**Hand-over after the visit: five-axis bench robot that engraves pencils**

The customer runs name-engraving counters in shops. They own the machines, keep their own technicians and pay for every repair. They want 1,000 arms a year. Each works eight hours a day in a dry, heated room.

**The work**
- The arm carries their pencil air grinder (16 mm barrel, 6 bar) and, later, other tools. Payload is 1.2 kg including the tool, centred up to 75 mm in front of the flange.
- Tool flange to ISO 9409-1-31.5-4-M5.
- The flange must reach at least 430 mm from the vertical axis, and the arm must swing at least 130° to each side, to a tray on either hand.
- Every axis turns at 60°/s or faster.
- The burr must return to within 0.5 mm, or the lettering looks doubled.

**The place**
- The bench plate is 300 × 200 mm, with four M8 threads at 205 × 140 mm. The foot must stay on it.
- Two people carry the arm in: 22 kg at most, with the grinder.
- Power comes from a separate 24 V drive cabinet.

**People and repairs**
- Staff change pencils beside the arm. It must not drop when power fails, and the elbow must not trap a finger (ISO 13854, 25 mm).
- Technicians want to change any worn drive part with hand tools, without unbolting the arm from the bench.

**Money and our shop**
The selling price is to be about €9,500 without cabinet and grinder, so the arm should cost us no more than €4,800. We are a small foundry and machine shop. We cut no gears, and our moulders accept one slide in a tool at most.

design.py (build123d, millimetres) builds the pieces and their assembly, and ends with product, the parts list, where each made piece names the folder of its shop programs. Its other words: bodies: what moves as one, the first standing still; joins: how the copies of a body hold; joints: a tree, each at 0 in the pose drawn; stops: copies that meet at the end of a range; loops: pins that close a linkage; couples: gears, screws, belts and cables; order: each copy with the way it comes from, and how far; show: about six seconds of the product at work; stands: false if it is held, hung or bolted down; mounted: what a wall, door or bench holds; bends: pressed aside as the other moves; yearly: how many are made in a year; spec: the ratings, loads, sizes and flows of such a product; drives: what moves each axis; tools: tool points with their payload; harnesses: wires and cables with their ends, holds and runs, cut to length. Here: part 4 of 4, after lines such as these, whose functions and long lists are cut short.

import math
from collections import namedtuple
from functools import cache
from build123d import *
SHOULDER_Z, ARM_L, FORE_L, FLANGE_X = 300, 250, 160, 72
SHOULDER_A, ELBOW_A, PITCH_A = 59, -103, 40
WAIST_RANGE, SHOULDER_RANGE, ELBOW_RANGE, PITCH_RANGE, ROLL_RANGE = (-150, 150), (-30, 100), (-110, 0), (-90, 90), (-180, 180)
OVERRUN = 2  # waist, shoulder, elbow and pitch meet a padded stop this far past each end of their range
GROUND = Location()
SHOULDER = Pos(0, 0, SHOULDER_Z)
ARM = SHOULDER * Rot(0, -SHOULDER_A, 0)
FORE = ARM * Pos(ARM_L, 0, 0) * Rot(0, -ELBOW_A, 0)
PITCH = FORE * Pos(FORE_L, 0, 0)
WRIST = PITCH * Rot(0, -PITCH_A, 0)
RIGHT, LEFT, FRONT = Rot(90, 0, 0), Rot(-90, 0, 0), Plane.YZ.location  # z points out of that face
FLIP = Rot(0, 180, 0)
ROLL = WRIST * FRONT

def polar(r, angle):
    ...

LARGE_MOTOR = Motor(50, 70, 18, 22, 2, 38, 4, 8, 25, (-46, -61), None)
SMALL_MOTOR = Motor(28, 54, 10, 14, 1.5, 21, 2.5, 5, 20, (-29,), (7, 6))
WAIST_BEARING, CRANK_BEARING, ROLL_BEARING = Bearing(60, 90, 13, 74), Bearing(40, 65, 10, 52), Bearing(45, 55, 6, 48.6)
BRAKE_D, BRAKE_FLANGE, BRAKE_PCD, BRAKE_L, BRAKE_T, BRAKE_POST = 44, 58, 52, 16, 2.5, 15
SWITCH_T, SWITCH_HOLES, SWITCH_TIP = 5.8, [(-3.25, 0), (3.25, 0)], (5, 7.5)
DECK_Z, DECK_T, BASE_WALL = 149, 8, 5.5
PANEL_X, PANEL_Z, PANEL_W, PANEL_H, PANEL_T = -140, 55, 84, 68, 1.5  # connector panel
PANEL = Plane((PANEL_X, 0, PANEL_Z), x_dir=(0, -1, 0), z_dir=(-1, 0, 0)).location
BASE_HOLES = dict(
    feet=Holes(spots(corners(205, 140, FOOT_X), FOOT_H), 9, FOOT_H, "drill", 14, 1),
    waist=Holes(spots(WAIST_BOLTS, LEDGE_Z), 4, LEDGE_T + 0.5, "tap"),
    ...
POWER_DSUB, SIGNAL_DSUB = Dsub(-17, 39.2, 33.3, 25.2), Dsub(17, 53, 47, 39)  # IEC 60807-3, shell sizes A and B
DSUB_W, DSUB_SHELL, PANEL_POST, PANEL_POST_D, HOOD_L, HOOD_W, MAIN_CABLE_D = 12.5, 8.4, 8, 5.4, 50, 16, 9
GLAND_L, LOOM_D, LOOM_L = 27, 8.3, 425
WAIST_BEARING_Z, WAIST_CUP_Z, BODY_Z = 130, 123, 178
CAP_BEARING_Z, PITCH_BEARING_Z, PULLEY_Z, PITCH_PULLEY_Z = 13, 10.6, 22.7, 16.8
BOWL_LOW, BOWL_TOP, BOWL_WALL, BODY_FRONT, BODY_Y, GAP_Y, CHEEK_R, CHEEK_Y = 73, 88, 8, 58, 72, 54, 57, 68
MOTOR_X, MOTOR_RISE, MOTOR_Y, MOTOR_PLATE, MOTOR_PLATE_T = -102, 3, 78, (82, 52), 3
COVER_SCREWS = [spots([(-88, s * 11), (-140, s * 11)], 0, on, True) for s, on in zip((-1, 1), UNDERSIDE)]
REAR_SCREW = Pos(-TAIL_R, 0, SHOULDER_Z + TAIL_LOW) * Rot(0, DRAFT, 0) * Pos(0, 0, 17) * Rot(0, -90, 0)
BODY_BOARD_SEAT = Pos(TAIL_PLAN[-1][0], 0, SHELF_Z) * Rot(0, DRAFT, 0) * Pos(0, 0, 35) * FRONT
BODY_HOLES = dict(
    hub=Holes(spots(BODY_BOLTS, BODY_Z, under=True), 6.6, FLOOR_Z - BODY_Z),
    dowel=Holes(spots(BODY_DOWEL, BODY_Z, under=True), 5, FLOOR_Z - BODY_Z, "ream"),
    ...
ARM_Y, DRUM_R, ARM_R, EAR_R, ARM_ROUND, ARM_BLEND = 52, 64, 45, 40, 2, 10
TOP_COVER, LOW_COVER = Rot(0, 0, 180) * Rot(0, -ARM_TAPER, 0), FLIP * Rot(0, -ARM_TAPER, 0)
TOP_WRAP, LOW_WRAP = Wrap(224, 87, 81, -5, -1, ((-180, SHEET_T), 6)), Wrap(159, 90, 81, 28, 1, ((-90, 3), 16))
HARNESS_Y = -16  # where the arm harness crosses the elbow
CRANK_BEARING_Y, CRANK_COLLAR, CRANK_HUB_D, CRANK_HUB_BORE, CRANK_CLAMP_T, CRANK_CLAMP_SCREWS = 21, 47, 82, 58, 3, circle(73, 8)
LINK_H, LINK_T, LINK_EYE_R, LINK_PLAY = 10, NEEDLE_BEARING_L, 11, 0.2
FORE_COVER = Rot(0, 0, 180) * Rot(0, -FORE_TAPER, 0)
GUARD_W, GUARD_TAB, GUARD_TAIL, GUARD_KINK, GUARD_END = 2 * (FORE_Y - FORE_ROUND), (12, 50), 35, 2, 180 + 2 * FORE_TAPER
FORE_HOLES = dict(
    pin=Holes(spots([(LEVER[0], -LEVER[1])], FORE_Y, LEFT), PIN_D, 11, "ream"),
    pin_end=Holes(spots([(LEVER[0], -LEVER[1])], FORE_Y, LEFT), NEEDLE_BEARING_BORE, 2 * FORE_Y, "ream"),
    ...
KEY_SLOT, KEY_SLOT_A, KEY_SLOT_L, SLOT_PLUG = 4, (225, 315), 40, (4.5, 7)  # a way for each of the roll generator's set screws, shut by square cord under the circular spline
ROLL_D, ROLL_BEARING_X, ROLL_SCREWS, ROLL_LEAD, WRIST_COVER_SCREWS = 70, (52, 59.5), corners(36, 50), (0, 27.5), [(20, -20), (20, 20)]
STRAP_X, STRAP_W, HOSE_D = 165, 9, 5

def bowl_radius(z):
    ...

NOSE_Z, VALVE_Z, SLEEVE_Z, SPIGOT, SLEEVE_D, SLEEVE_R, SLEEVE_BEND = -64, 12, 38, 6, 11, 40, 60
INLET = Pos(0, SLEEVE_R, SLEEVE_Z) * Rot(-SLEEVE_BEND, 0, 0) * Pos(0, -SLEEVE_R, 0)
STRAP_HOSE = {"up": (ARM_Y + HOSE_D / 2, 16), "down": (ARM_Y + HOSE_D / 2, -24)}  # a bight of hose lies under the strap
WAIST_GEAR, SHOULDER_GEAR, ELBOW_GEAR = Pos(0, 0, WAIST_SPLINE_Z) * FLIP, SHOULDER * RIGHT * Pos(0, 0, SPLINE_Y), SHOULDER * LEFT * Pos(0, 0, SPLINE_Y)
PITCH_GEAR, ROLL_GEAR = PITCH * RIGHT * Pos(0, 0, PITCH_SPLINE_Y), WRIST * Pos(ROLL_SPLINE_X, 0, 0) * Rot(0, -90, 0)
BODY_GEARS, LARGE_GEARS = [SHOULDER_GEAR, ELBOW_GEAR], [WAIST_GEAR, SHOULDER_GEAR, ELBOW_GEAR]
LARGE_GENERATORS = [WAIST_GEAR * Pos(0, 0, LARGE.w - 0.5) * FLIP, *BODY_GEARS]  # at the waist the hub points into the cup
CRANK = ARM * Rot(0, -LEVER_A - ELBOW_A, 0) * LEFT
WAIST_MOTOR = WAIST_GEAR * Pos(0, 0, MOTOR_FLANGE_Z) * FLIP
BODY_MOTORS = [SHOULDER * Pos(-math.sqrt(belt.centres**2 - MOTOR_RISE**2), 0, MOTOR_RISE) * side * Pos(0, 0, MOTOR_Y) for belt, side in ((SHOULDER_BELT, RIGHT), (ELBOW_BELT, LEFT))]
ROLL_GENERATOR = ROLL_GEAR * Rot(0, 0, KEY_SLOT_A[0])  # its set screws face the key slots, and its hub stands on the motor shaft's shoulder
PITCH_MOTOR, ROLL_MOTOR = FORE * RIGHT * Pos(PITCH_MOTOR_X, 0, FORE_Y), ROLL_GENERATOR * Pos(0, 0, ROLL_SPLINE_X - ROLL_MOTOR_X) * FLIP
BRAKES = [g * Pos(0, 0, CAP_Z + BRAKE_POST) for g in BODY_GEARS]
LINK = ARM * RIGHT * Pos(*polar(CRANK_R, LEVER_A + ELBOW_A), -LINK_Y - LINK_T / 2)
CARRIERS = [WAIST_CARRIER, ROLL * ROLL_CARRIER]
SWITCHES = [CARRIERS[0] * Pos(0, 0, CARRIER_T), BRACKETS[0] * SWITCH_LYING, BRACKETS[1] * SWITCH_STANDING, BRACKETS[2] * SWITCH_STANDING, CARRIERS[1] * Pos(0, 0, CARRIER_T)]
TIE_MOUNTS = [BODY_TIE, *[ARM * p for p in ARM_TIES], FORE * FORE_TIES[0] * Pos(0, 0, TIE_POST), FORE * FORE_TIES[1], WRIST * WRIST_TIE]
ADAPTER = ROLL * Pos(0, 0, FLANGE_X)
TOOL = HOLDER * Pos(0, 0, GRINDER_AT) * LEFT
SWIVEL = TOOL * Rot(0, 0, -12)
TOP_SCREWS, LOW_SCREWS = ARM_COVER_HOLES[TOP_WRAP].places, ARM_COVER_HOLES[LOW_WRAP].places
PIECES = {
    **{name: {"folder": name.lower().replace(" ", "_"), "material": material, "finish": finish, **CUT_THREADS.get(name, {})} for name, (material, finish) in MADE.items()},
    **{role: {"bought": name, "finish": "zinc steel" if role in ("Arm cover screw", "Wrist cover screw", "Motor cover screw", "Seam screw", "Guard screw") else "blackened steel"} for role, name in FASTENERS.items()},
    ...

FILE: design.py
def copies(text):
    """'Pin 1-3, Base' gives Pin-1, Pin-2, Pin-3 and Base-1; a bearing gives both its rings."""
    names = []
    for item in text.split(", "):
        name, _, span = item.rpartition(" ") if item[-1].isdigit() else (item, "", "1")
        parts = [f"{name} outer", f"{name} inner"] if name.endswith("bearing") else [name]
        names += [item] if item[0] == "@" else [f"{part}-{k}" for k in range(int(span.split("-")[0]), int(span.split("-")[-1]) + 1) for part in parts]
    return names


def at(place, x=0, y=0, z=0):
    return [round(v, 3) for v in (place * Pos(x, y, z)).position]


def way(place, x=0, y=0, z=1):
    return [round(v, 6) for v in ((place * Pos(x, y, z)).position - place.position).normalized()]


BODIES = {
    "base": ["Base-1"],
    "waist rotor": copies("Large motor shaft 1, Large wave generator 1, Generator set screw 1-2"),
    "body": copies("Body, Body bolt 1-6, Body dowel, Stop pin, Waist hub, Waist bearing inner, Inner clamp ring, Inner clamp screw 1-8, Large flexspline 1, Large cup clamp 1, Large cup screw 1-8, "
                   "Reducer housing 1-2, Shoulder shim 1-2, Shoulder stop pin 1-2, Housing screw 1-16, Shoulder bearing inner 1-2, Large circular spline 2-3, Reducer cap 1-2, Cap screw 1-24, O-ring 2-3, Lip seal 2-3, Cap bearing outer 1-2, "
                   "Large motor 2-3, Motor plate 1-2, Motor screw 1-8, Motor plate screw 1-8, Shoulder belt, Elbow belt, Brake post 1-6, Brake 1-2, Brake screw 1-6, Body board, Board screw 5-8, "
                   "Gland 3-4, Right shoulder cover, Left shoulder cover, Shoulder cover screw 1-4, Motor cover, Motor cover post, Motor cover screw, Rear screw, "
                   "Switch bracket 1, Bracket screw 1-2, Limit switch 2, Switch lever 2, Switch nut plate 1, Switch screw 1-2, Tie mount 1, Tie mount screw 1"),
    "shoulder input": copies("Input shaft 1, Large wave generator 2, Generator set screw 3-4, E-clip 1, Pilot bearing inner 1, Cap bearing inner 1, Shoulder pulley, Pulley set screw 1-2, Brake disc 1"),
    "shoulder rotor": copies("Large motor shaft 2, Motor pulley 1, Pulley set screw 5-6"),
    "elbow input": copies("Input shaft 2, Large wave generator 3, Generator set screw 5-6, E-clip 2, Pilot bearing inner 2, Cap bearing inner 2, Elbow pulley, Pulley set screw 3-4, Brake disc 2"),
    "elbow rotor": copies("Large motor shaft 3, Motor pulley 2, Pulley set screw 7-8"),
    "upper arm": copies("Upper arm, Shoulder hub, Crank hub, Hub screw 1-12, Shoulder bearing outer 1-2, Crank bearing outer, Large flexspline 2, Large cup clamp 2, Large cup screw 9-16, "
                        "Crank clamp ring, Crank clamp screw 1-8, Shoulder buffer 1-4, Elbow stop, Elbow stop screw 1-2, Stop pad 3-4, Top edging, Lower edging, Pilot shim 1, "
                        "Pilot bearing outer 1, Arm top cover, Arm lower cover, Arm cover screw 1-13, Dog washer, Shoulder dog, Elbow shaft, Elbow shim 1-2, Elbow cap 1-2, Elbow screw 1-2, Elbow bearing inner 1-2, "
                        "Switch bracket 2, Bracket screw 3-4, Limit switch 3, Switch lever 3, Switch nut plate 2, Switch screw 3-4, Tie mount 2-3, Tie mount screw 2-3, Hose strap"),
    "crank": copies("Crank, Crank shaft, Crank screw 1-6, Crank dowel, Crank pin, Link clip 1, Link bearing inner 1, Crank bearing inner, Crank spacer, Large flexspline 3, Large cup clamp 3, "
                    "Large cup screw 17-24, Pilot shim 2, Pilot bearing outer 2"),
    "link": copies("Elbow link, Link bearing outer 1-2"),
    "forearm": copies("Forearm, Link pin, Link clip 2, Link bearing inner 2, Elbow bearing outer 1-2, Forearm cover, Forearm cover screw 1-4, Hand socket, Cheek bush, Board post 1-2, Forearm board, Board screw 9-10, "
                      "Pitch housing, Pitch housing screw 1-2, Pitch journal, Journal screw 1-3, Wrist bearing inner 1-2, Pitch circular spline, Pitch cap, Pitch cap screw 1-6, Pitch cap bearing outer, "
                      "Small motor 1, Pitch motor plate, Pitch motor screw 1-4, Pitch plate screw 1-2, Pitch belt, Side cover 1-2, Long cover post 1-2, Short cover post, Journal cover post, "
                      "Side cover screw 1-4, Switch bracket 3, Bracket screw 5-6, Limit switch 4, Switch lever 4, Switch nut plate 3, Switch screw 5-6, Tie mount 4-5, Tie mount screw 4-5, "
                      "Pitch stop pin, Pitch buffer, Pitch pad, Journal shim, Elbow guard, Guard edging, Guard nut, Guard screw 1-3, Seam screw, Tie post"),
    "pitch input": copies("Pitch shaft, Pitch wave generator, Generator set screw 7-8, Small E-clip, Pitch pilot bearing inner, Pitch cap bearing inner, Pitch pulley, Pulley set screw 9-10"),
    "pitch rotor": copies("Small motor shaft 1, Pitch motor pulley, Pulley set screw 11-12"),
    "wrist": copies("Wrist housing, Wrist bush, Wrist bearing outer 1-2, Pitch flexspline, Small cup clamp 1, Small cup screw 1-6, Pitch pilot bearing outer, Wrist cover, Wrist cover screw 1-4, Small motor 2, "
                    "Roll motor screw 1-4, Roll circular spline, Roll spline screw 1-6, Roll housing, Roll cover ring, Roll housing screw 1-4, Roll bearing outer 1-2, "
                    "Limit switch 5, Switch lever 5, Switch carrier 2, Carrier screw 5-8, Roll seal, Roll sealing ring 1-4, Pitch shim, Roll back plate, Slot plug 1-2, Tie mount 6, Tie mount screw 6"),
    "roll rotor": copies("Small motor shaft 2, Roll wave generator, Generator set screw 9-10"),
    "flange": copies("Tool flange, Roll bearing inner 1-2, Roll spacer, Roll nut, Roll flexspline, Small cup clamp 2, Small cup screw 7-12, Tool adapter, Adapter screw 1-4, Flange dowel, "
                     "Tool holder, Holder dowel 1-2, Holder screw 1-2, Thumb screw, Grinder, Grinder nose, Grinder valve, Grinder sleeve"),
}


def hinge(name, on, moves, place, limits=None, pose=0):
    return {"name": name, "type": "hinge", "on": on, "moves": moves, "at": at(place), "axis": way(place), **({"range": [v - pose for v in limits]} if limits else {})}


JOINTS = [  # the drive unit keeps to these ranges and keeps the tool off base and arm; all but the roll, through which no wire passes, have stops beyond them
    hinge("waist", "base", "body", Pos(0, 0, WAIST_BEARING_Z), WAIST_RANGE),
    hinge("shoulder", "body", "upper arm", SHOULDER * RIGHT, SHOULDER_RANGE, SHOULDER_A),
    hinge("elbow", "upper arm", "forearm", FORE * RIGHT, ELBOW_RANGE, ELBOW_A),
    hinge("pitch", "forearm", "wrist", PITCH * RIGHT, PITCH_RANGE, PITCH_A),
    hinge("roll", "wrist", "flange", ROLL * Pos(0, 0, ROLL_BEARING_X[1]), ROLL_RANGE),
    hinge("crank", "upper arm", "crank", SHOULDER * RIGHT * Pos(0, 0, -CRANK_BEARING_Y - CRANK_BEARING.w / 2), ELBOW_RANGE, ELBOW_A),
    hinge("link", "crank", "link", LINK * Pos(0, 0, LINK_T / 2)),
    hinge("waist rotor", "base", "waist rotor", WAIST_MOTOR),
    hinge("shoulder input", "body", "shoulder input", SHOULDER_GEAR * Pos(0, 0, CAP_BEARING_Z)),
    hinge("shoulder rotor", "body", "shoulder rotor", BODY_MOTORS[0]),
    hinge("elbow input", "body", "elbow input", ELBOW_GEAR * Pos(0, 0, CAP_BEARING_Z) * FLIP),
    hinge("elbow rotor", "body", "elbow rotor", BODY_MOTORS[1] * FLIP),
    hinge("pitch input", "forearm", "pitch input", PITCH_GEAR * Pos(0, 0, PITCH_BEARING_Z)),
    hinge("pitch rotor", "forearm", "pitch rotor", PITCH_MOTOR),
    hinge("roll rotor", "wrist", "roll rotor", ROLL_MOTOR),
]
STOPS = [{"joint": joint, "at": limit + side * OVERRUN - pose, "between": copies(names)} for joint, limits, pose, pairs in (
    ("waist", WAIST_RANGE, 0, ("Stop pin, Stop pad 1", "Stop pin, Stop pad 2")),
    ("shoulder", SHOULDER_RANGE, SHOULDER_A, ("Shoulder buffer 2, Shoulder stop pin 1", "Shoulder buffer 1, Shoulder stop pin 1")),
    ("elbow", ELBOW_RANGE, ELBOW_A, ("Crank, Stop pad 3", "Crank, Stop pad 4")),
    ("pitch", PITCH_RANGE, PITCH_A, ("Wrist cover, Pitch pad", "Wrist cover, Pitch buffer"))) for side, limit, names in zip((-1, 1), limits, pairs)]
COUPLES = [
    # The elbow's circular spline is fixed to the body, so its input turns with the sum of shoulder and crank; only the crank's share is listed
    *[{"follows": follows, "drive": drive, "ratio": -ratio, "between": copies(f"{size} wave generator {k}, {size} flexspline {k}"), "unit": True} for follows, drive, size, k, ratio in (
        ("waist rotor", "waist", "Large", 1, 100), ("shoulder input", "shoulder", "Large", 2, 100), ("elbow input", "crank", "Large", 3, 100),
        ("pitch input", "pitch", "Pitch", 1, 100), ("roll rotor", "roll", "Roll", 1, 110))],
    {"follows": "shoulder rotor", "drive": "shoulder input", "between": ["Motor pulley-1", "Shoulder pulley-1"], "belt": "Shoulder belt-1"},
    {"follows": "elbow rotor", "drive": "elbow input", "between": ["Motor pulley-2", "Elbow pulley-1"], "belt": "Elbow belt-1"},
    {"follows": "pitch rotor", "drive": "pitch input", "between": ["Pitch motor pulley-1", "Pitch pulley-1"], "belt": "Pitch belt-1"},
]
JOINS = [[a, b, how] for how, pairs in {
    "press": [("Panel standoff 1-4", "Connector panel"), ("Body dowel", "Waist hub"), ("Stop pin, Shoulder stop pin 1-2", "Body"), ("Guard nut", "Elbow guard"), ("Crank pin", "Crank"),
              ("Link pin, Pitch stop pin", "Forearm"), ("Crank dowel", "Crank shaft"), ("Flange dowel, Holder dowel 1-2", "Tool adapter"), ("Elbow cap 1-2", "Upper arm"),
              ("Pitch buffer", "Pitch stop pin"), ("Slot plug 1-2, Roll seal", "Wrist housing"),
              ("Link bearing outer 1-2", "Elbow link"), ("Lip seal 1", "Waist motor flange"), ("Lip seal 2", "Reducer cap 1"), ("Lip seal 3", "Reducer cap 2"),
              ("Shoulder bearing outer 1", "Shoulder hub"), ("Shoulder bearing outer 2", "Crank hub"), ("Elbow bearing outer 1-2", "Forearm"),
              ("Wrist bearing outer 1-2", "Wrist housing"), ("Roll bearing outer 1-2", "Roll housing")],
    "glue": [("Stop pad 1-2", "Stop block"), ("Stop pad 3-4", "Elbow stop"), ("Shoulder buffer 1-4", "Upper arm"), ("Pitch pad", "Forearm"),
             ("Top edging", "Arm top cover"), ("Lower edging", "Arm lower cover"), ("Guard edging", "Elbow guard"),
             ("Deck bush", "Base"), ("Cheek bush", "Forearm"), ("Wrist bush", "Wrist housing")],
    "solder": [("Power socket, Signal socket", "Base board")], "tie": [("Hose strap", "Upper arm")],
}.items() for some, onto in pairs for a in copies(some) for b in copies(onto)]


# ================================================================ order of assembly
def put(what, place=GROUND, travel=60, toward=(0, 0, 1)):
    """One step for each item between semicolons, each coming from the place's z (or another of its directions)."""
    return [{"put": copies(item), "from": way(place, *toward), "travel": travel} for item in what.split("; ")]


def group(name, first, *steps):
    return [{"group": name, "steps": [{"put": copies(first)}] + sum(steps, [])}]


def tighten(role, first, place, travel=25):
    return put(f"{role} set screw {first}", place, travel, (0, -1, 0)) + put(f"{role} set screw {first + 1}", place, travel, (1, 0, 0))


def steer(what, place, *moves):
    """A step of several straight moves, given from the seat outward in the place's directions."""
    return [{"put": copies(what), "path": [at(Pos(-place.position) * place, *move) for move in moves]}]


def edged(name, place, wrap):
    """An arm cover, with its edging run in from the slot's open end."""
    run_in = {"turn": {"at": at(SHOULDER), "axis": way(place, 0, 1, 0), "angle": wrap.end - wrap.slot + 4}}
    return group(f"{name} cover", f"Arm {name} cover", [{**put(f"{name.capitalize()} edging", place, 30, BACK)[0], **run_in}])


def switch_unit(name, k):
    return group(name, f"Switch bracket {k}", put(f"Switch nut plate {k}", SWITCHES[k], 20, BACK),
                 put(f"Limit switch {k + 1}, Switch lever {k + 1}; Switch screw {2 * k - 1}-{2 * k}", SWITCHES[k], 20))


def carried_switch(name, k, switch):
    return group(name, f"Switch carrier {k}", put(f"Limit switch {switch}, Switch lever {switch}; Carrier screw {4 * k - 3}-{4 * k - 2}", CARRIERS[k - 1], 20))


def body_drive(name, k):
    """Reducer, belt, motor and brake of the shoulder (1) or the elbow (2)."""
    gear, title = BODY_GEARS[k - 1], name.capitalize()
    return (group(f"{name} input", f"Input shaft {k}", put(f"Large wave generator {k + 1}", gear, 40, BACK), put(f"E-clip {k}", gear, 40, REAR), tighten("Generator", 2 * k + 1, gear))
            + group(f"{name} cap", f"Reducer cap {k}", put(f"Cap bearing {k}; O-ring {k + 1}", gear, 20, BACK), put(f"Lip seal {k + 1}", gear, 10))
            + group(f"{name} motor", f"Large motor {k + 1}, Large motor shaft {k + 1}", put(f"Motor plate {k}; Motor screw {4 * k - 3}-{4 * k}; Motor pulley {k}", gear, 30), tighten("Pulley", 2 * k + 3, gear))
            + put(f"Large flexspline {k + 1}; Large cup clamp {k + 1}; Pilot shim {k}; Pilot bearing {k}; Large cup screw {8 * k + 1}-{8 * k + 8}; Large circular spline {k + 1}; @{name} input; @{name} cap; "
                  f"Cap screw {12 * k - 11}-{12 * k}; {title} pulley", gear) + tighten("Pulley", 2 * k - 1, gear)
            + put(f"@{name} motor; {title} belt; Motor plate screw {4 * k - 3}-{4 * k}; Brake post {3 * k - 2}-{3 * k}; Brake {k}, Brake disc {k}; Brake screw {3 * k - 2}-{3 * k}", gear, 110))


BACK, REAR, GUARD_WAY = (0, 0, -1), (-1, 0, 0), FORE * FORE_COVER * Rot(0, GUARD_END, 0)
ORDER = (
    [{"put": ["Base-1"]}] + put("Waist housing", travel=70)
    + group("waist hub", "Waist hub", put("Body dowel", travel=20), put("Waist bearing; Inner clamp ring; Inner clamp screw 1-8; Large flexspline 1; Large cup clamp 1; Large cup screw 1-8", FLIP, 50))
    + put("@waist hub; Outer clamp ring; Outer clamp screw 1-8", travel=80)
    + group("waist motor", "Waist motor flange", put("Lip seal 1", travel=20), put("Large motor 1, Large motor shaft 1", FLIP, 30), put("Sealing ring 1-4; Waist motor screw 1-4; O-ring 1; Large wave generator 1", travel=30),
            tighten("Generator", 1, LARGE_GENERATORS[0]))
    + put("Large circular spline 1; @waist motor; Waist spline screw 1-12", FLIP, 120)
    + group("stop block", "Stop block", put("Stop pad 1", RIGHT, 20), put("Stop pad 2", LEFT, 20)) + carried_switch("waist switch", 1, 1)
    + put("@stop block; Stop block screw 1-2; @waist switch; Carrier screw 3-4; Gland 1-2; Deck bush")
    + group("base board", "Base board", put("Power socket, Signal socket", PANEL, 20))
    + group("panel", "Connector panel", put("Panel standoff 1-4", PANEL, 20), put("@base board; Board screw 1-4", PANEL, 30, BACK))
    + put("@panel; Panel screw 1-4; Power plug, Signal plug; Plug screw 1-4", PANEL, 70)
    + [step for k, p in enumerate(BASE_HOLES["sides"].places) for step in put(f"Side screw {k + 1}", p, 40)]
    + group("body", "Body", put("Stop pin; Gland 3-4", FLIP, 30)) + switch_unit("shoulder switch", 1)
    + put("@body; Body bolt 1-6; @shoulder switch; Bracket screw 1-2; Tie mount 1; Tie mount screw 1; Motor cover post", travel=200)
    + put("Body board", BODY_BOARD_SEAT, 70, (0, 1, 0)) + put("Board screw 5-8", BODY_BOARD_SEAT, 40, BACK)
    + group("flange", "Tool flange", put("Roll flexspline; Small cup clamp 2; Small cup screw 7-12", ROLL_GEAR, 40)) + carried_switch("roll switch", 2, 5)
    + group("roll housing", "Roll housing", put("Roll bearing 2", ROLL, 20), put("Roll spacer; Roll bearing 1; @flange", ROLL_GEAR, 50), put("Roll nut", ROLL, 10),
            put("@roll switch; Carrier screw 7-8", ROLL_GEAR, 50))
    + group("wrist", "Wrist housing", put("Wrist bearing 1", RIGHT, 20), put("Wrist bearing 2", LEFT, 20), put("Roll seal", ROLL, 20),
            put("Wrist bush; Tie mount 6; Tie mount screw 6; Small motor 2, Small motor shaft 2", ROLL_GEAR, 90),
            put("Roll sealing ring 1-4; Roll motor screw 1-4; Roll wave generator", ROLL, 30), tighten("Generator", 9, ROLL_GENERATOR, KEY_SLOT_L),
            put("Slot plug 1-2; Roll circular spline; Roll spline screw 1-6; Roll back plate; @roll housing; Roll cover ring; Roll housing screw 1-4", ROLL), put("Wrist cover", ROLL_GEAR, 80),
            put("Wrist cover screw 1-2", WRIST, 20), put("Wrist cover screw 3-4", WRIST, 20, BACK))
    + group("crank", "Crank", put("Crank pin", RIGHT, 30))
    + group("link", "Elbow link", put("Link bearing 1, Link bearing 2", RIGHT, 20), put("@crank", LEFT, 30), put("Link clip 1", CRANK, 40, REAR)) + switch_unit("pitch switch", 3)
    + group("pitch input", "Pitch shaft", put("Pitch wave generator", LEFT, 30), put("Small E-clip", PITCH_GEAR, 30, REAR), tighten("Generator", 7, PITCH_GEAR))
    + group("pitch cap", "Pitch cap", put("Pitch cap bearing", LEFT, 20))
    + group("pitch motor", "Small motor 1, Small motor shaft 1", put("Pitch motor plate; Pitch motor screw 1-4; Pitch motor pulley", RIGHT, 30), tighten("Pulley", 11, PITCH_GEAR))
    + group("guard", "Elbow guard", put("Guard nut", FORE * FORE_COVER, 10, BACK), put("Guard edging", GUARD_WAY, 80, REAR))
    + group("forearm", "Forearm", put("Elbow bearing 1; Hand socket", RIGHT, 20), put("Elbow bearing 2; Cheek bush", LEFT, 20),
            put("@pitch switch; Bracket screw 5-6; Tie post; Tie mount 4; Tie mount screw 4; Board post 1-2; Forearm board; Board screw 9-10", FORE, 90),
            put("Pitch buffer", FORE, 30), put("Pitch stop pin", LEFT, 80), put("Pitch pad; @wrist", FORE, 90, (1, 0, 0)),
            put("Pitch housing; Pitch housing screw 1-2", RIGHT, 50), put("Journal shim; Pitch journal; Journal screw 1-3; Journal cover post; Long cover post 2; Tie mount 5; Tie mount screw 5", LEFT, 40),
            put("Pitch flexspline; Small cup clamp 1; Pitch shim; Pitch pilot bearing; Small cup screw 1-6; Pitch circular spline; @pitch input; @pitch cap; "
                "Pitch cap screw 1-6; Pitch pulley", RIGHT, 50), tighten("Pulley", 9, PITCH_GEAR),
            put("@pitch motor; Pitch belt; Pitch plate screw 1-2; Short cover post; Long cover post 1", RIGHT, 90),
            put("@link", ARM, 60), put("Link pin", LEFT, 100), put("Link clip 2", FORE, 40, REAR), put("@guard", GUARD_WAY, 90, REAR), put("Guard screw 1-3", GUARD_WAY, 15))
    + group("crank shaft", "Crank shaft", put("Crank dowel; Crank bearing; Crank spacer", RIGHT, 30))
    + group("crank hub", "Crank hub", put("Shoulder bearing 2", LEFT, 40), put("@crank shaft; Crank clamp ring; Crank clamp screw 1-8", RIGHT, 40))
    + group("shoulder hub", "Shoulder hub", put("Shoulder bearing 1", RIGHT, 20)) + switch_unit("elbow switch", 2)
    + group("elbow stop", "Elbow stop", put("Stop pad 3; @elbow switch; Bracket screw 3-4", ARM, 40), put("Stop pad 4", ARM, 20, BACK))
    + edged("top", ARM * TOP_COVER, TOP_WRAP) + edged("lower", ARM * LOW_COVER, LOW_WRAP)
    + group("arm", "Upper arm", put("Shoulder buffer 1-2", RIGHT, 20), put("Shoulder buffer 3-4", LEFT, 20), put("Tie mount 2-3; Tie mount screw 2-3", ARM, 100), put("@forearm", ARM, 300, (1, 0, 0.4)),
            put("Elbow shaft; Elbow shim 2; Elbow cap 2; Elbow screw 2; @crank hub; Hub screw 7-12", LEFT, 110), put("Crank screw 1-6", RIGHT, 90),
            steer("@elbow stop", ARM, (0, 0, 6), (42, 0, 0), (0, 14, 0), (0, 0, 80)), put("Elbow stop screw 1-2", ARM, 40, BACK),
            put("Elbow shim 1; Elbow cap 1; Elbow screw 1; @shoulder hub; Hub screw 1-6", RIGHT), put("@lower cover; Arm cover screw 6-9", ARM * LOW_COVER, 20),
            put("Arm cover screw 10-11", ARM * LOW_COVER * LOW_SCREWS[4], 20), put("@top cover; Arm cover screw 1-4, Arm cover screw 12-13", ARM * TOP_COVER, 100),
            put("Dog washer; Arm cover screw 5, Shoulder dog", ARM * TOP_COVER * TOP_SCREWS[4], 20))
    + put("@arm", travel=150) + put("Shoulder shim 1; Reducer housing 1; Housing screw 1-8; Shoulder stop pin 1", RIGHT)
    + put("Shoulder shim 2; Reducer housing 2; Housing screw 9-16; Shoulder stop pin 2", LEFT)
    + body_drive("shoulder", 1) + body_drive("elbow", 2)
    + put("Bottom plate; Bottom plate screw 1-4", FLIP, 20)
    + put("Right shoulder cover; Side cover 1; Side cover screw 1-2", RIGHT, 70) + put("Left shoulder cover; Side cover 2; Side cover screw 3-4", LEFT, 70)
    + put("Shoulder cover screw 1-2", COVER_SCREWS[0][0], 20) + put("Shoulder cover screw 3-4", COVER_SCREWS[1][0], 20)
    + put("Motor cover; Motor cover screw", travel=90) + put("Rear screw", REAR_SCREW, 20)
    + put("Forearm cover; Seam screw", FORE * FORE_COVER) + put("Forearm cover screw 1-2", LEFT, 30) + put("Forearm cover screw 3-4", RIGHT, 30)
    + group("adapter", "Tool adapter", put("Holder dowel 1-2", ROLL, 20), put("Flange dowel", ROLL, 20, BACK)) + put("@adapter; Adapter screw 1-4; Tool holder; Holder screw 1-2", ROLL, 80)
    + put("Grinder, Grinder nose, Grinder valve, Grinder sleeve", TOOL, 130) + put("Thumb screw", ROLL, 20)
    + [{"put": ["Hose strap-1"], "in_place": "tied"}]
)


# ================================================================ wiring
# The drive unit stands in its own cabinet, with the five H-bridges, the counters and the stop button, which cuts the bridges and drops the brakes.
# The same stop circuit must shut the valve at the air supply, which is outside the robot too.
# Its slow fuses are 2 A for M1 to M3, 1 A for M4, M5, BRAKE and HAND, and 0.5 A for +5V. No mains enters the arm.
# Power cable, D-sub 15:  M1 waist, M2 shoulder, M3 elbow: 24 V, 1.8 A each (4.5 A peak, M2 limited to 4.2 A); M4 pitch, M5 roll: 24 V, 0.7 A (limited to 0.85 and 1.4 A);
#                         BRAKE: 24 V, 0.42 A for both coils; HAND: 24 V, 0.5 A; FRAME: earth, through the panel's spacers.
# Signal cable, D-sub 25: +5V and GND, 0.2 A, for the five encoders; their tracks A, B and Z; the five home switches LS1 to LS5,
#                         which lie closed to GND and open when pressed, so that a broken lead or a loose plug stops the axis.
# The base board serves the waist; two looms go on to the body board, which serves shoulder and elbow; the arm harness goes on to the forearm board.
# Across every joint each encoder's tracks run in a screened cable of their own, whose screen is carried to FRAME. No socket of the body board has both 24 V and signals.
def pair(*names):
    return [name + pole for name in names for pole in "AB"]


def tracks(*axes):
    return [f"E{k}{track}" for k in axes for track in "ABZ"]


LOGIC = ["+5V", "GND"]
POWER_PINS = pair("M1", "M2", "M3", "M4", "M5", "BRAKE", "HAND") + ["FRAME"]
SIGNAL_PINS = LOGIC + tracks(1, 2, 3, 4, 5) + [f"LS{k}" for k in range(1, 6)] + LOGIC + ["FRAME"]
WAIST_POWER, WAIST_SIGNAL = POWER_PINS[2:-1], LOGIC + [net for k in range(2, 6) for net in ("FRAME", *tracks(k), f"LS{k}")]
ENCODER = {k: ["FRAME"] + LOGIC + tracks(k) for k in (4, 5)}
ARM_POWER, ARM_SIGNAL = pair("M4", "M5", "HAND"), ENCODER[4] + ENCODER[5] + ["LS4", "LS5"]
SOCKETS = {
    "Base board": {"J1": POWER_PINS, "J2": SIGNAL_PINS, "J3": WAIST_POWER, "J4": WAIST_SIGNAL, "J5": pair("M1"), "J6": LOGIC + tracks(1), "J7": ["LS1", "GND"]},
    "Body board": {"J1": WAIST_POWER, "J2": WAIST_SIGNAL, "J3": pair("M2"), "J4": pair("M3"), "J5": pair("BRAKE"), "J6": pair("BRAKE"), "J7": LOGIC + tracks(2), "J8": LOGIC + tracks(3),
                   "J9": ["LS2", "GND"], "J10": ARM_SIGNAL + ["LS3", "GND"], "J11": ARM_POWER},
    "Forearm board": {"J1": ARM_SIGNAL + ARM_POWER, "J2": pair("M4") + LOGIC + tracks(4), "J3": pair("M5") + ENCODER[5] + ["LS5", "GND"], "J4": ["LS4", "GND"], "J5": pair("HAND")},
}
AMPS = {"M1": 1.8, "M2": 1.8, "M3": 1.8, "M4": 0.7, "M5": 0.7, "BRAKE": 0.42, "HAND": 0.5, "+5": 0.2, "GN": 0.2}


def conductor(net):
    """Size, colour and current of a net's wires."""
    amps = AMPS.get(net[:-1], 0.01)
    colour = {"+": "orange", "G": "blue", "L": "violet", "F": "green-yellow"}.get(net[0]) or ({"A": "white", "B": "yellow", "Z": "grey"} if net[0] == "E" else {"A": "red", "B": "black"})[net[-1]]
    return f"AWG{22 if amps > 1 else 26 if amps > 0.3 else 28} flex", colour, amps


def wires(nets, a, b, first=1, second=1):
    return [[net, f"{a}.{first + k}", f"{b}.{second + k}", " ".join(conductor(net)[:2]), conductor(net)[2]] for k, net in enumerate(nets)]


def cable(kind, d, nets, a, b, first=1):
    return {"kind": kind, "d": d, "from": a, "to": b, "cores": [[net, str(first + k), str(first + k), *conductor(net)[1:]] for k, net in enumerate(nets)]}


def robot_cable(nets, a, b, first, size=0.08, d=2.5):
    """Miniature FEP cable for bending and torsion: a twisted pair for a supply, or screened cores, with the drain wire on FRAME."""
    kind = f"{len(nets)}x{size} screened" if "FRAME" in nets else "2x0.25 twisted pair"
    return cable(f"{kind} robot cable, FEP, black", d, nets, a, b, first)


def plug(board_name, ref, **more):
    return {"board": f"{board_name}-1", "ref": ref, "keyed": "polarised housing, numbered sleeve", **more}


def lead_end(copy, place, point, out):
    return {"on": copy, "by": "lead", "at": at(place, *point), "out": way(place, *out)}


def motor_lead(copy, place, m, k, side=(-1, 0)):
    r = (m.d - (3 if m.leads[k] < m.encoder - m.length else 0 if m.leads[k] < m.encoder - m.length + 12 else 1)) / 2
    return lead_end(copy, place, (side[0] * r, side[1] * r, m.leads[k]), (*side, 0))


def switch_lead(k):
    return lead_end(f"Limit switch-{k}", SWITCHES[k - 1], (0, 2.5, SWITCH_T), (0, 0, 1))


def tie(k, bundle):
    return {"tie": f"Tie mount-{k}", "at": at(TIE_MOUNTS[k - 1], 8, 0, 5 + bundle / 2), "along": way(TIE_MOUNTS[k - 1], 1, 0, 0)}


def via(place, *points):
    return [at(place, *p) for p in points]


def lead(name, after, board_name, ref, end, *run, tapes=(), cover=None, **more):
    """The leads that a unit comes with, plugged into a board; each tape is (copy, point, direction)."""
    holds = {f"tape {k + 1}": {"by": "tape", **dict(zip(("on", "at", "along"), tape))} for k, tape in enumerate(tapes)}
    return {"name": name, "after": after, "ends": {"plug": plug(board_name, ref, **more), "unit": end}, "holds": holds,
            "runs": [{"via": ["plug", *run, "unit"], **({"cover": cover} if cover else {})}], "wires": wires(SOCKETS[board_name][ref], "plug", "unit")}


def waist_loop(name, side, base_ref, body_ref, cores, lengths):
    """Thin robot cables, each with so many cores, lying loose in a spiral wrap; the glands close on the cables."""
    k, nets = (side + 1) // 2, SOCKETS["Base board"][base_ref]
    glands = {hold: {"by": f"Gland-{k + n}", "at": at(holes["glands"].places[k], z=GLAND_L / 2 - 4), "along": [0, 0, 1]} for hold, n, holes in (("deck", 1, BASE_HOLES), ("shelf", 3, BODY_HOLES))}
    loop, firsts = [[x, side * y + lean, z] for x, y, lean, z in LOOM_WAY], [sum(cores[:n]) for n in range(len(cores))]
    return {"name": name, "after": "Board screw-5", "ends": {"base": plug("Base board", base_ref, fitted_in_place=True), "body": plug("Body board", body_ref, fitted_in_place=True)}, "holds": glands,
            "runs": [["base", lengths[0], "deck"], {"via": ["deck", LOOM_L, *loop, "shelf"], "cover": "spiral"}, ["shelf", lengths[1], "body"]],
            "cables": [robot_cable(nets[first:first + n], "base", "body", first + 1) for first, n in zip(firsts, cores)]}


def main_cable(name, sub, nets, size, length, points):
    hood = {"on": f"{name} socket-1", "drawn": f"{name} plug-1", "by": f"D-sub {len(nets)}", "at": at(PANEL, sub.x, 0, PANEL_T + HOOD_L), "out": way(PANEL)}
    return {"name": f"{name} cable", "ends": {"robot": hood, "cabinet": {"by": "open", "at": points[-1], "out": [0, -1, 0]}}, "runs": [["robot", length, *points[:-1], "cabinet"]],
            "cables": [cable(f"{len(nets)}x{size} screened cable, black", MAIN_CABLE_D, nets, "robot", "cabinet")]}


# x, y each side, lean to the left, z
LOOM_WAY = [(-104, 30, 0, 205), (-136, 29, 4, 212), (-163, 27, 13, 172), (-185, 26, 25, 124), (-212, 26, 34, 122), (-216, 26, 25, 164), (-160, 29, 4, 208)]
ARM_BUNDLE, WRIST_BUNDLE = 5.6, 3.6
# Between its ties on the forearm's cheek and on the wrist's wall, the wrist harness lies in one open turn under the side cover and through the hollow journal; the pitch winds it up and lets it out.
WRIST_COIL = [(x, 46 - 5 * k, z) for k in range(6) for x, z in [polar(10, 90 - 45 * k)]]
WRIST_PAIR = {"by": "PicoBlade 2", "at": at(WRIST, -5, -10, 16), "row": way(WRIST, 0, 1, 0), "body": "wrist"}
HARNESSES = [
    lead("Waist motor", "Panel screw-1", "Base board", "J5", motor_lead("Large motor-1", WAIST_MOTOR, LARGE_MOTOR, 0), 170, [-85, 24, 42], [-48, 36, 38]),  # long enough to unplug with the panel drawn back
    lead("Waist encoder", "Panel screw-1", "Base board", "J6", motor_lead("Large motor-1", WAIST_MOTOR, LARGE_MOTOR, 1), 170, [-85, -22, 34], [-48, -34, 26]),
    lead("Waist switch", "Panel screw-1", "Base board", "J7", switch_lead(1), 140, [-88, 47, 88], "tape 1", 70, [-64, 42, 142], [-64, 42, 155], [-55, 38, 165],
         tapes=[("Base-1", [-76, 44, DECK_Z - DECK_T - 1.3], [1, 0, 0])], cover="sleeve"),
    waist_loop("Waist power", 1, "J3", "J1", [2] * 6, (120, 60)),
    waist_loop("Waist signal", -1, "J4", "J2", [2] + [5] * 4, (125, 60)),
    *[h for k, (name, side) in enumerate((("Shoulder", -1), ("Elbow", 1))) for h in (
        lead(f"{name} motor", "Brake screw-4", "Body board", f"J{3 + k}", motor_lead(f"Large motor-{2 + k}", BODY_MOTORS[k], LARGE_MOTOR, 0, polar(1, 180 + 45 * side)), 52),
        lead(f"{name} encoder", "Brake screw-4", "Body board", f"J{7 + k}", motor_lead(f"Large motor-{2 + k}", BODY_MOTORS[k], LARGE_MOTOR, 1, polar(1, 180 + 45 * side)), 55),
        lead(f"{name} brake", "Brake screw-4", "Body board", f"J{5 + k}", lead_end(f"Brake-{1 + k}", BRAKES[k], (-BRAKE_D / 2, 0, 11), REAR), 45, "tape 1", 78,
             [-150, side * 89, 305], [-128, side * 88, 316], "tape 2", 98, [-70, side * 96, 326], [-48, side * 105, 308],
             tapes=[("Body-1", [-156, side * 66, SHOULDER_Z + 1.1], [0, 1, 0]), (f"Motor plate-{1 + k}", [MOTOR_X, side * (MOTOR_Y + MOTOR_PLATE_T + 1.1), 326], [1, 0, 0])]))],
    lead("Shoulder switch", "Board screw-5", "Body board", "J9", switch_lead(2), 125, [-135, 6, 300], [-100, 5, 296], [-76, 10, 283], "tape 1", 120, [-50, 36, 212], [-15, 50, 215],
         tapes=[("Body-1", at(GROUND, *polar(bowl_radius(250) - BOWL_WALL - 1, 164), 250), [0.16, -0.04, -1])]),
    {"name": "Arm", "after": "Hub screw-1",
     "ends": {"body": plug("Body board", "J10", after="Housing screw-9"), "power": plug("Body board", "J11", after="Housing screw-9"), "forearm": plug("Forearm board", "J1"), "switch": switch_lead(3)},
     "holds": {"shelf": {**tie(1, ARM_BUNDLE), "after": "Housing screw-9"}, "web": tie(2, ARM_BUNDLE), "rib": tie(3, ARM_BUNDLE), "floor": tie(4, ARM_BUNDLE)},
     "runs": [["body", 88, "shelf"], ["power", 95, "shelf"], {"via": ["shelf", 194, *via(SHOULDER, (-62, -13, -16), (-40, -15, -14), (10, -15, 5)), "web"], "cover": "sleeve"},
              ["web", 56, "rib", 153, *via(ARM, (195, HARNESS_Y, 2), (228, HARNESS_Y, -2)), "floor", 33, "forearm"],
              ["web", 85, *via(ARM, (98, 2, -6), (90, 20, -3), (70, 24, 0)), "switch"]],
     "cables": [robot_cable(ENCODER[k], "body", "forearm", first) for k, first in ((4, 1), (5, 7))],
     "wires": wires(ARM_SIGNAL[12:], "body", "forearm", 13, 13) + wires(["LS3", "GND"], "body", "switch", 15) + wires(ARM_POWER, "power", "forearm", 1, 15)},
    lead("Pitch motor", "Long cover post-1", "Forearm board", "J2", motor_lead("Small motor-1", PITCH_MOTOR, SMALL_MOTOR, 0, polar(1, 135)), 36, fitted_in_place=True),
    lead("Pitch switch", "Long cover post-1", "Forearm board", "J4", switch_lead(4), 78, *via(FORE, (70, -20, -12), (88, -23, -20))),
    lead("Hand", "Long cover post-1", "Forearm board", "J5", lead_end("Hand socket-1", FORE * FORE_HOLES["socket"].places[0], (0, 0, -10), BACK), 60),
    {"name": "Roll switch", "after": "@roll housing",  # its leads are drawn through the bush as the roll housing goes on, are sealed in it, and get their plug in the open wrist
     "ends": {"unit": switch_lead(5), "plug": {**WRIST_PAIR, "out": way(WRIST, -1, 0, 0), "mates": "Wrist.switch", "fitted_in_place": True}},
     "runs": [["unit", 88, *via(WRIST, (25, *ROLL_LEAD), (5, 3, 28), (-14, 2, 23), (-21, -6, 17)), "plug"]], "wires": wires(SOCKETS["Forearm board"]["J3"][-2:], "plug", "unit")},
    {"name": "Wrist", "after": "Roll housing screw-1",
     "ends": {"plug": plug("Forearm board", "J3", fitted_in_place=True, after="Long cover post-1"), "motor": motor_lead("Small motor-2", ROLL_MOTOR, SMALL_MOTOR, 0, polar(1, 45)),
              "switch": {**WRIST_PAIR, "out": way(WRIST, 1, 0, 0), "mates": "Roll switch.plug"}, "jacket": {"by": "strip", "at": at(TIE_MOUNTS[5], 12, 0, 5 + WRIST_BUNDLE / 2), "along": way(TIE_MOUNTS[5], 1, 0, 0), "body": "wrist"}},
     "holds": {"cheek": {**tie(5, WRIST_BUNDLE), "after": "Long cover post-1"}, "wall": tie(6, WRIST_BUNDLE)},
     "runs": [["plug", 102, *via(FORE, (66, 14, 12), (82, 30, 15), (100, 42, 14)), "cheek", 115, *via(PITCH, (-18, 44, 13), *WRIST_COIL), *via(WRIST, (3, 12, 12), (16, 5, 18)), "wall"],
              ["wall", 4, "jacket", 38, *via(WRIST, (7, -7, 25), (0, -1, 23)), "motor"], ["jacket", 27, "switch"]],
     "cables": [robot_cable(ENCODER[5], "plug", "jacket", 3, 0.05, 2.1)],
     "wires": wires(pair("M5"), "plug", "motor") + wires(ENCODER[5], "jacket", "motor", 3, 3) + wires(["LS5", "GND"], "plug", "switch", 9)},
    main_cable("Power", POWER_DSUB, POWER_PINS, 0.34, 205, [[-245, 35, 55], [-262, 100, 48], [-255, 170, 40]]),
    main_cable("Signal", SIGNAL_DSUB, SIGNAL_PINS, 0.14, 245, [[-250, 5, 72], [-272, 100, 78], [-268, 170, 62]]),
    {"name": "Air", "ends": {"grinder": {"on": "Grinder sleeve-1", "by": "fitting", "at": at(SWIVEL * INLET), "out": way(SWIVEL * INLET)}, "supply": {"by": "open", "at": [-250, 170, 115], "out": [1, 0, 0]}},
     "holds": {name: {"by": "Hose strap-1", "at": at(ARM, STRAP_X, *place), "along": way(ARM, 1, 0, 0)} for name, place in STRAP_HOSE.items()},
     "runs": [["grinder", 650, [300, 25, 490], [230, 80, 470], [150, 160, 440], [70, 170, 410], [35, 110, 400], [50, 62, 415], "up", 80, *via(ARM, (STRAP_X + 30, ARM_Y + HOSE_D, -4)), "down"],
              ["down", 785, [84, 66, 370], [92, 72, 285], [97, 78, 225], [83, 84, 164], [54, 90, 123], [8, 96, 95], [-100, 150, 85], "supply"]],
     "cables": [{"kind": "PU hose 5x3, brown", "d": HOSE_D, "from": "supply", "to": "grinder"}]},
]


product = {
    "name": "Five-axis bench robot with pencil grinder",
    "yearly": 1000,
    "pieces": PIECES,
    "bodies": BODIES,
    "joins": JOINS,
    "joints": JOINTS,
    "stops": STOPS,
    "loops": [{"between": ["link", "forearm"], "at": at(LINK, ARM_L, 0, LINK_T / 2), "axis": way(RIGHT)}],
    "couples": COUPLES,
    "bends": [[f"Switch lever-{k + 1}", dog] for k, dog in enumerate(("Stop pin-1", "Shoulder dog-1", "Crank-1", "Wrist cover screw-3", "Tool flange-1"))],
    "drives": [  # motor torque x ratio x 70 % efficiency; the peak is 2.5 times that, or less where the cabinet limits the current to spare the reducer
        {"joint": "waist", "by": ["Large motor-1", "Large motor shaft-1"], "rated": 10, "peak": 25, "speed": 120},
        {"joint": "shoulder", "by": ["Large motor-2", "Large motor shaft-2"], "rated": 17, "peak": 39.7, "speed": 72, "brake": True},  # the link takes the elbow's torque past it
        {"joint": "elbow", "by": ["Large motor-3", "Large motor shaft-3"], "rated": 11, "peak": 27, "speed": 109, "brake": True, "with": "shoulder"},
        {"joint": "pitch", "by": ["Small motor-1", "Small motor shaft-1"], "rated": 4.4, "peak": 5.3, "speed": 100},
        {"joint": "roll", "by": ["Small motor-2", "Small motor shaft-2"], "rated": 2.7, "peak": 5.4, "speed": 163},
    ],
    "tools": [{"on": "Tool flange-1", "at": at(ADAPTER, z=75), "payload_kg": 1.2}],  # the farthest rated load centre; grinder and holder count toward this load
    "order": ORDER,
    "harnesses": HARNESSES,
    "show": [
        {"move": {"waist": 60, "shoulder": 25, "elbow": 60, "pitch": -40, "roll": 90}, "seconds": 1.3},
        {"move": {"waist": -45, "shoulder": -30, "elbow": 45, "pitch": -15, "roll": -45}, "seconds": 1.5},
        {"move": {"waist": -6, "shoulder": 0, "elbow": 0, "pitch": 0, "roll": 0}, "seconds": 1},
        {"move": {"shoulder": -4, "pitch": 6}, "seconds": 0.5},
        {"move": {"waist": 6}, "seconds": 1.2, "steady": True},
        {"move": {"waist": 0, "shoulder": 0, "pitch": 0}, "seconds": 0.6},
    ],
    "stands": False,
    "mounted": ["Base-1"],
    "spec": {"grams": 19250, "volts": 24, "mates": [["Tool flange-1", "PCD 31.5"]],  # 19 kg arm, and an estimated 250 g of grinder and holder
             "flows": [{"of": "air", "bar": 6, "in": at(SWIVEL * INLET, z=-1), "out": at(TOOL, z=SLEEVE_Z - SPIGOT + 1), "bore": 2.5}]},  # from the hose into the grinder
}
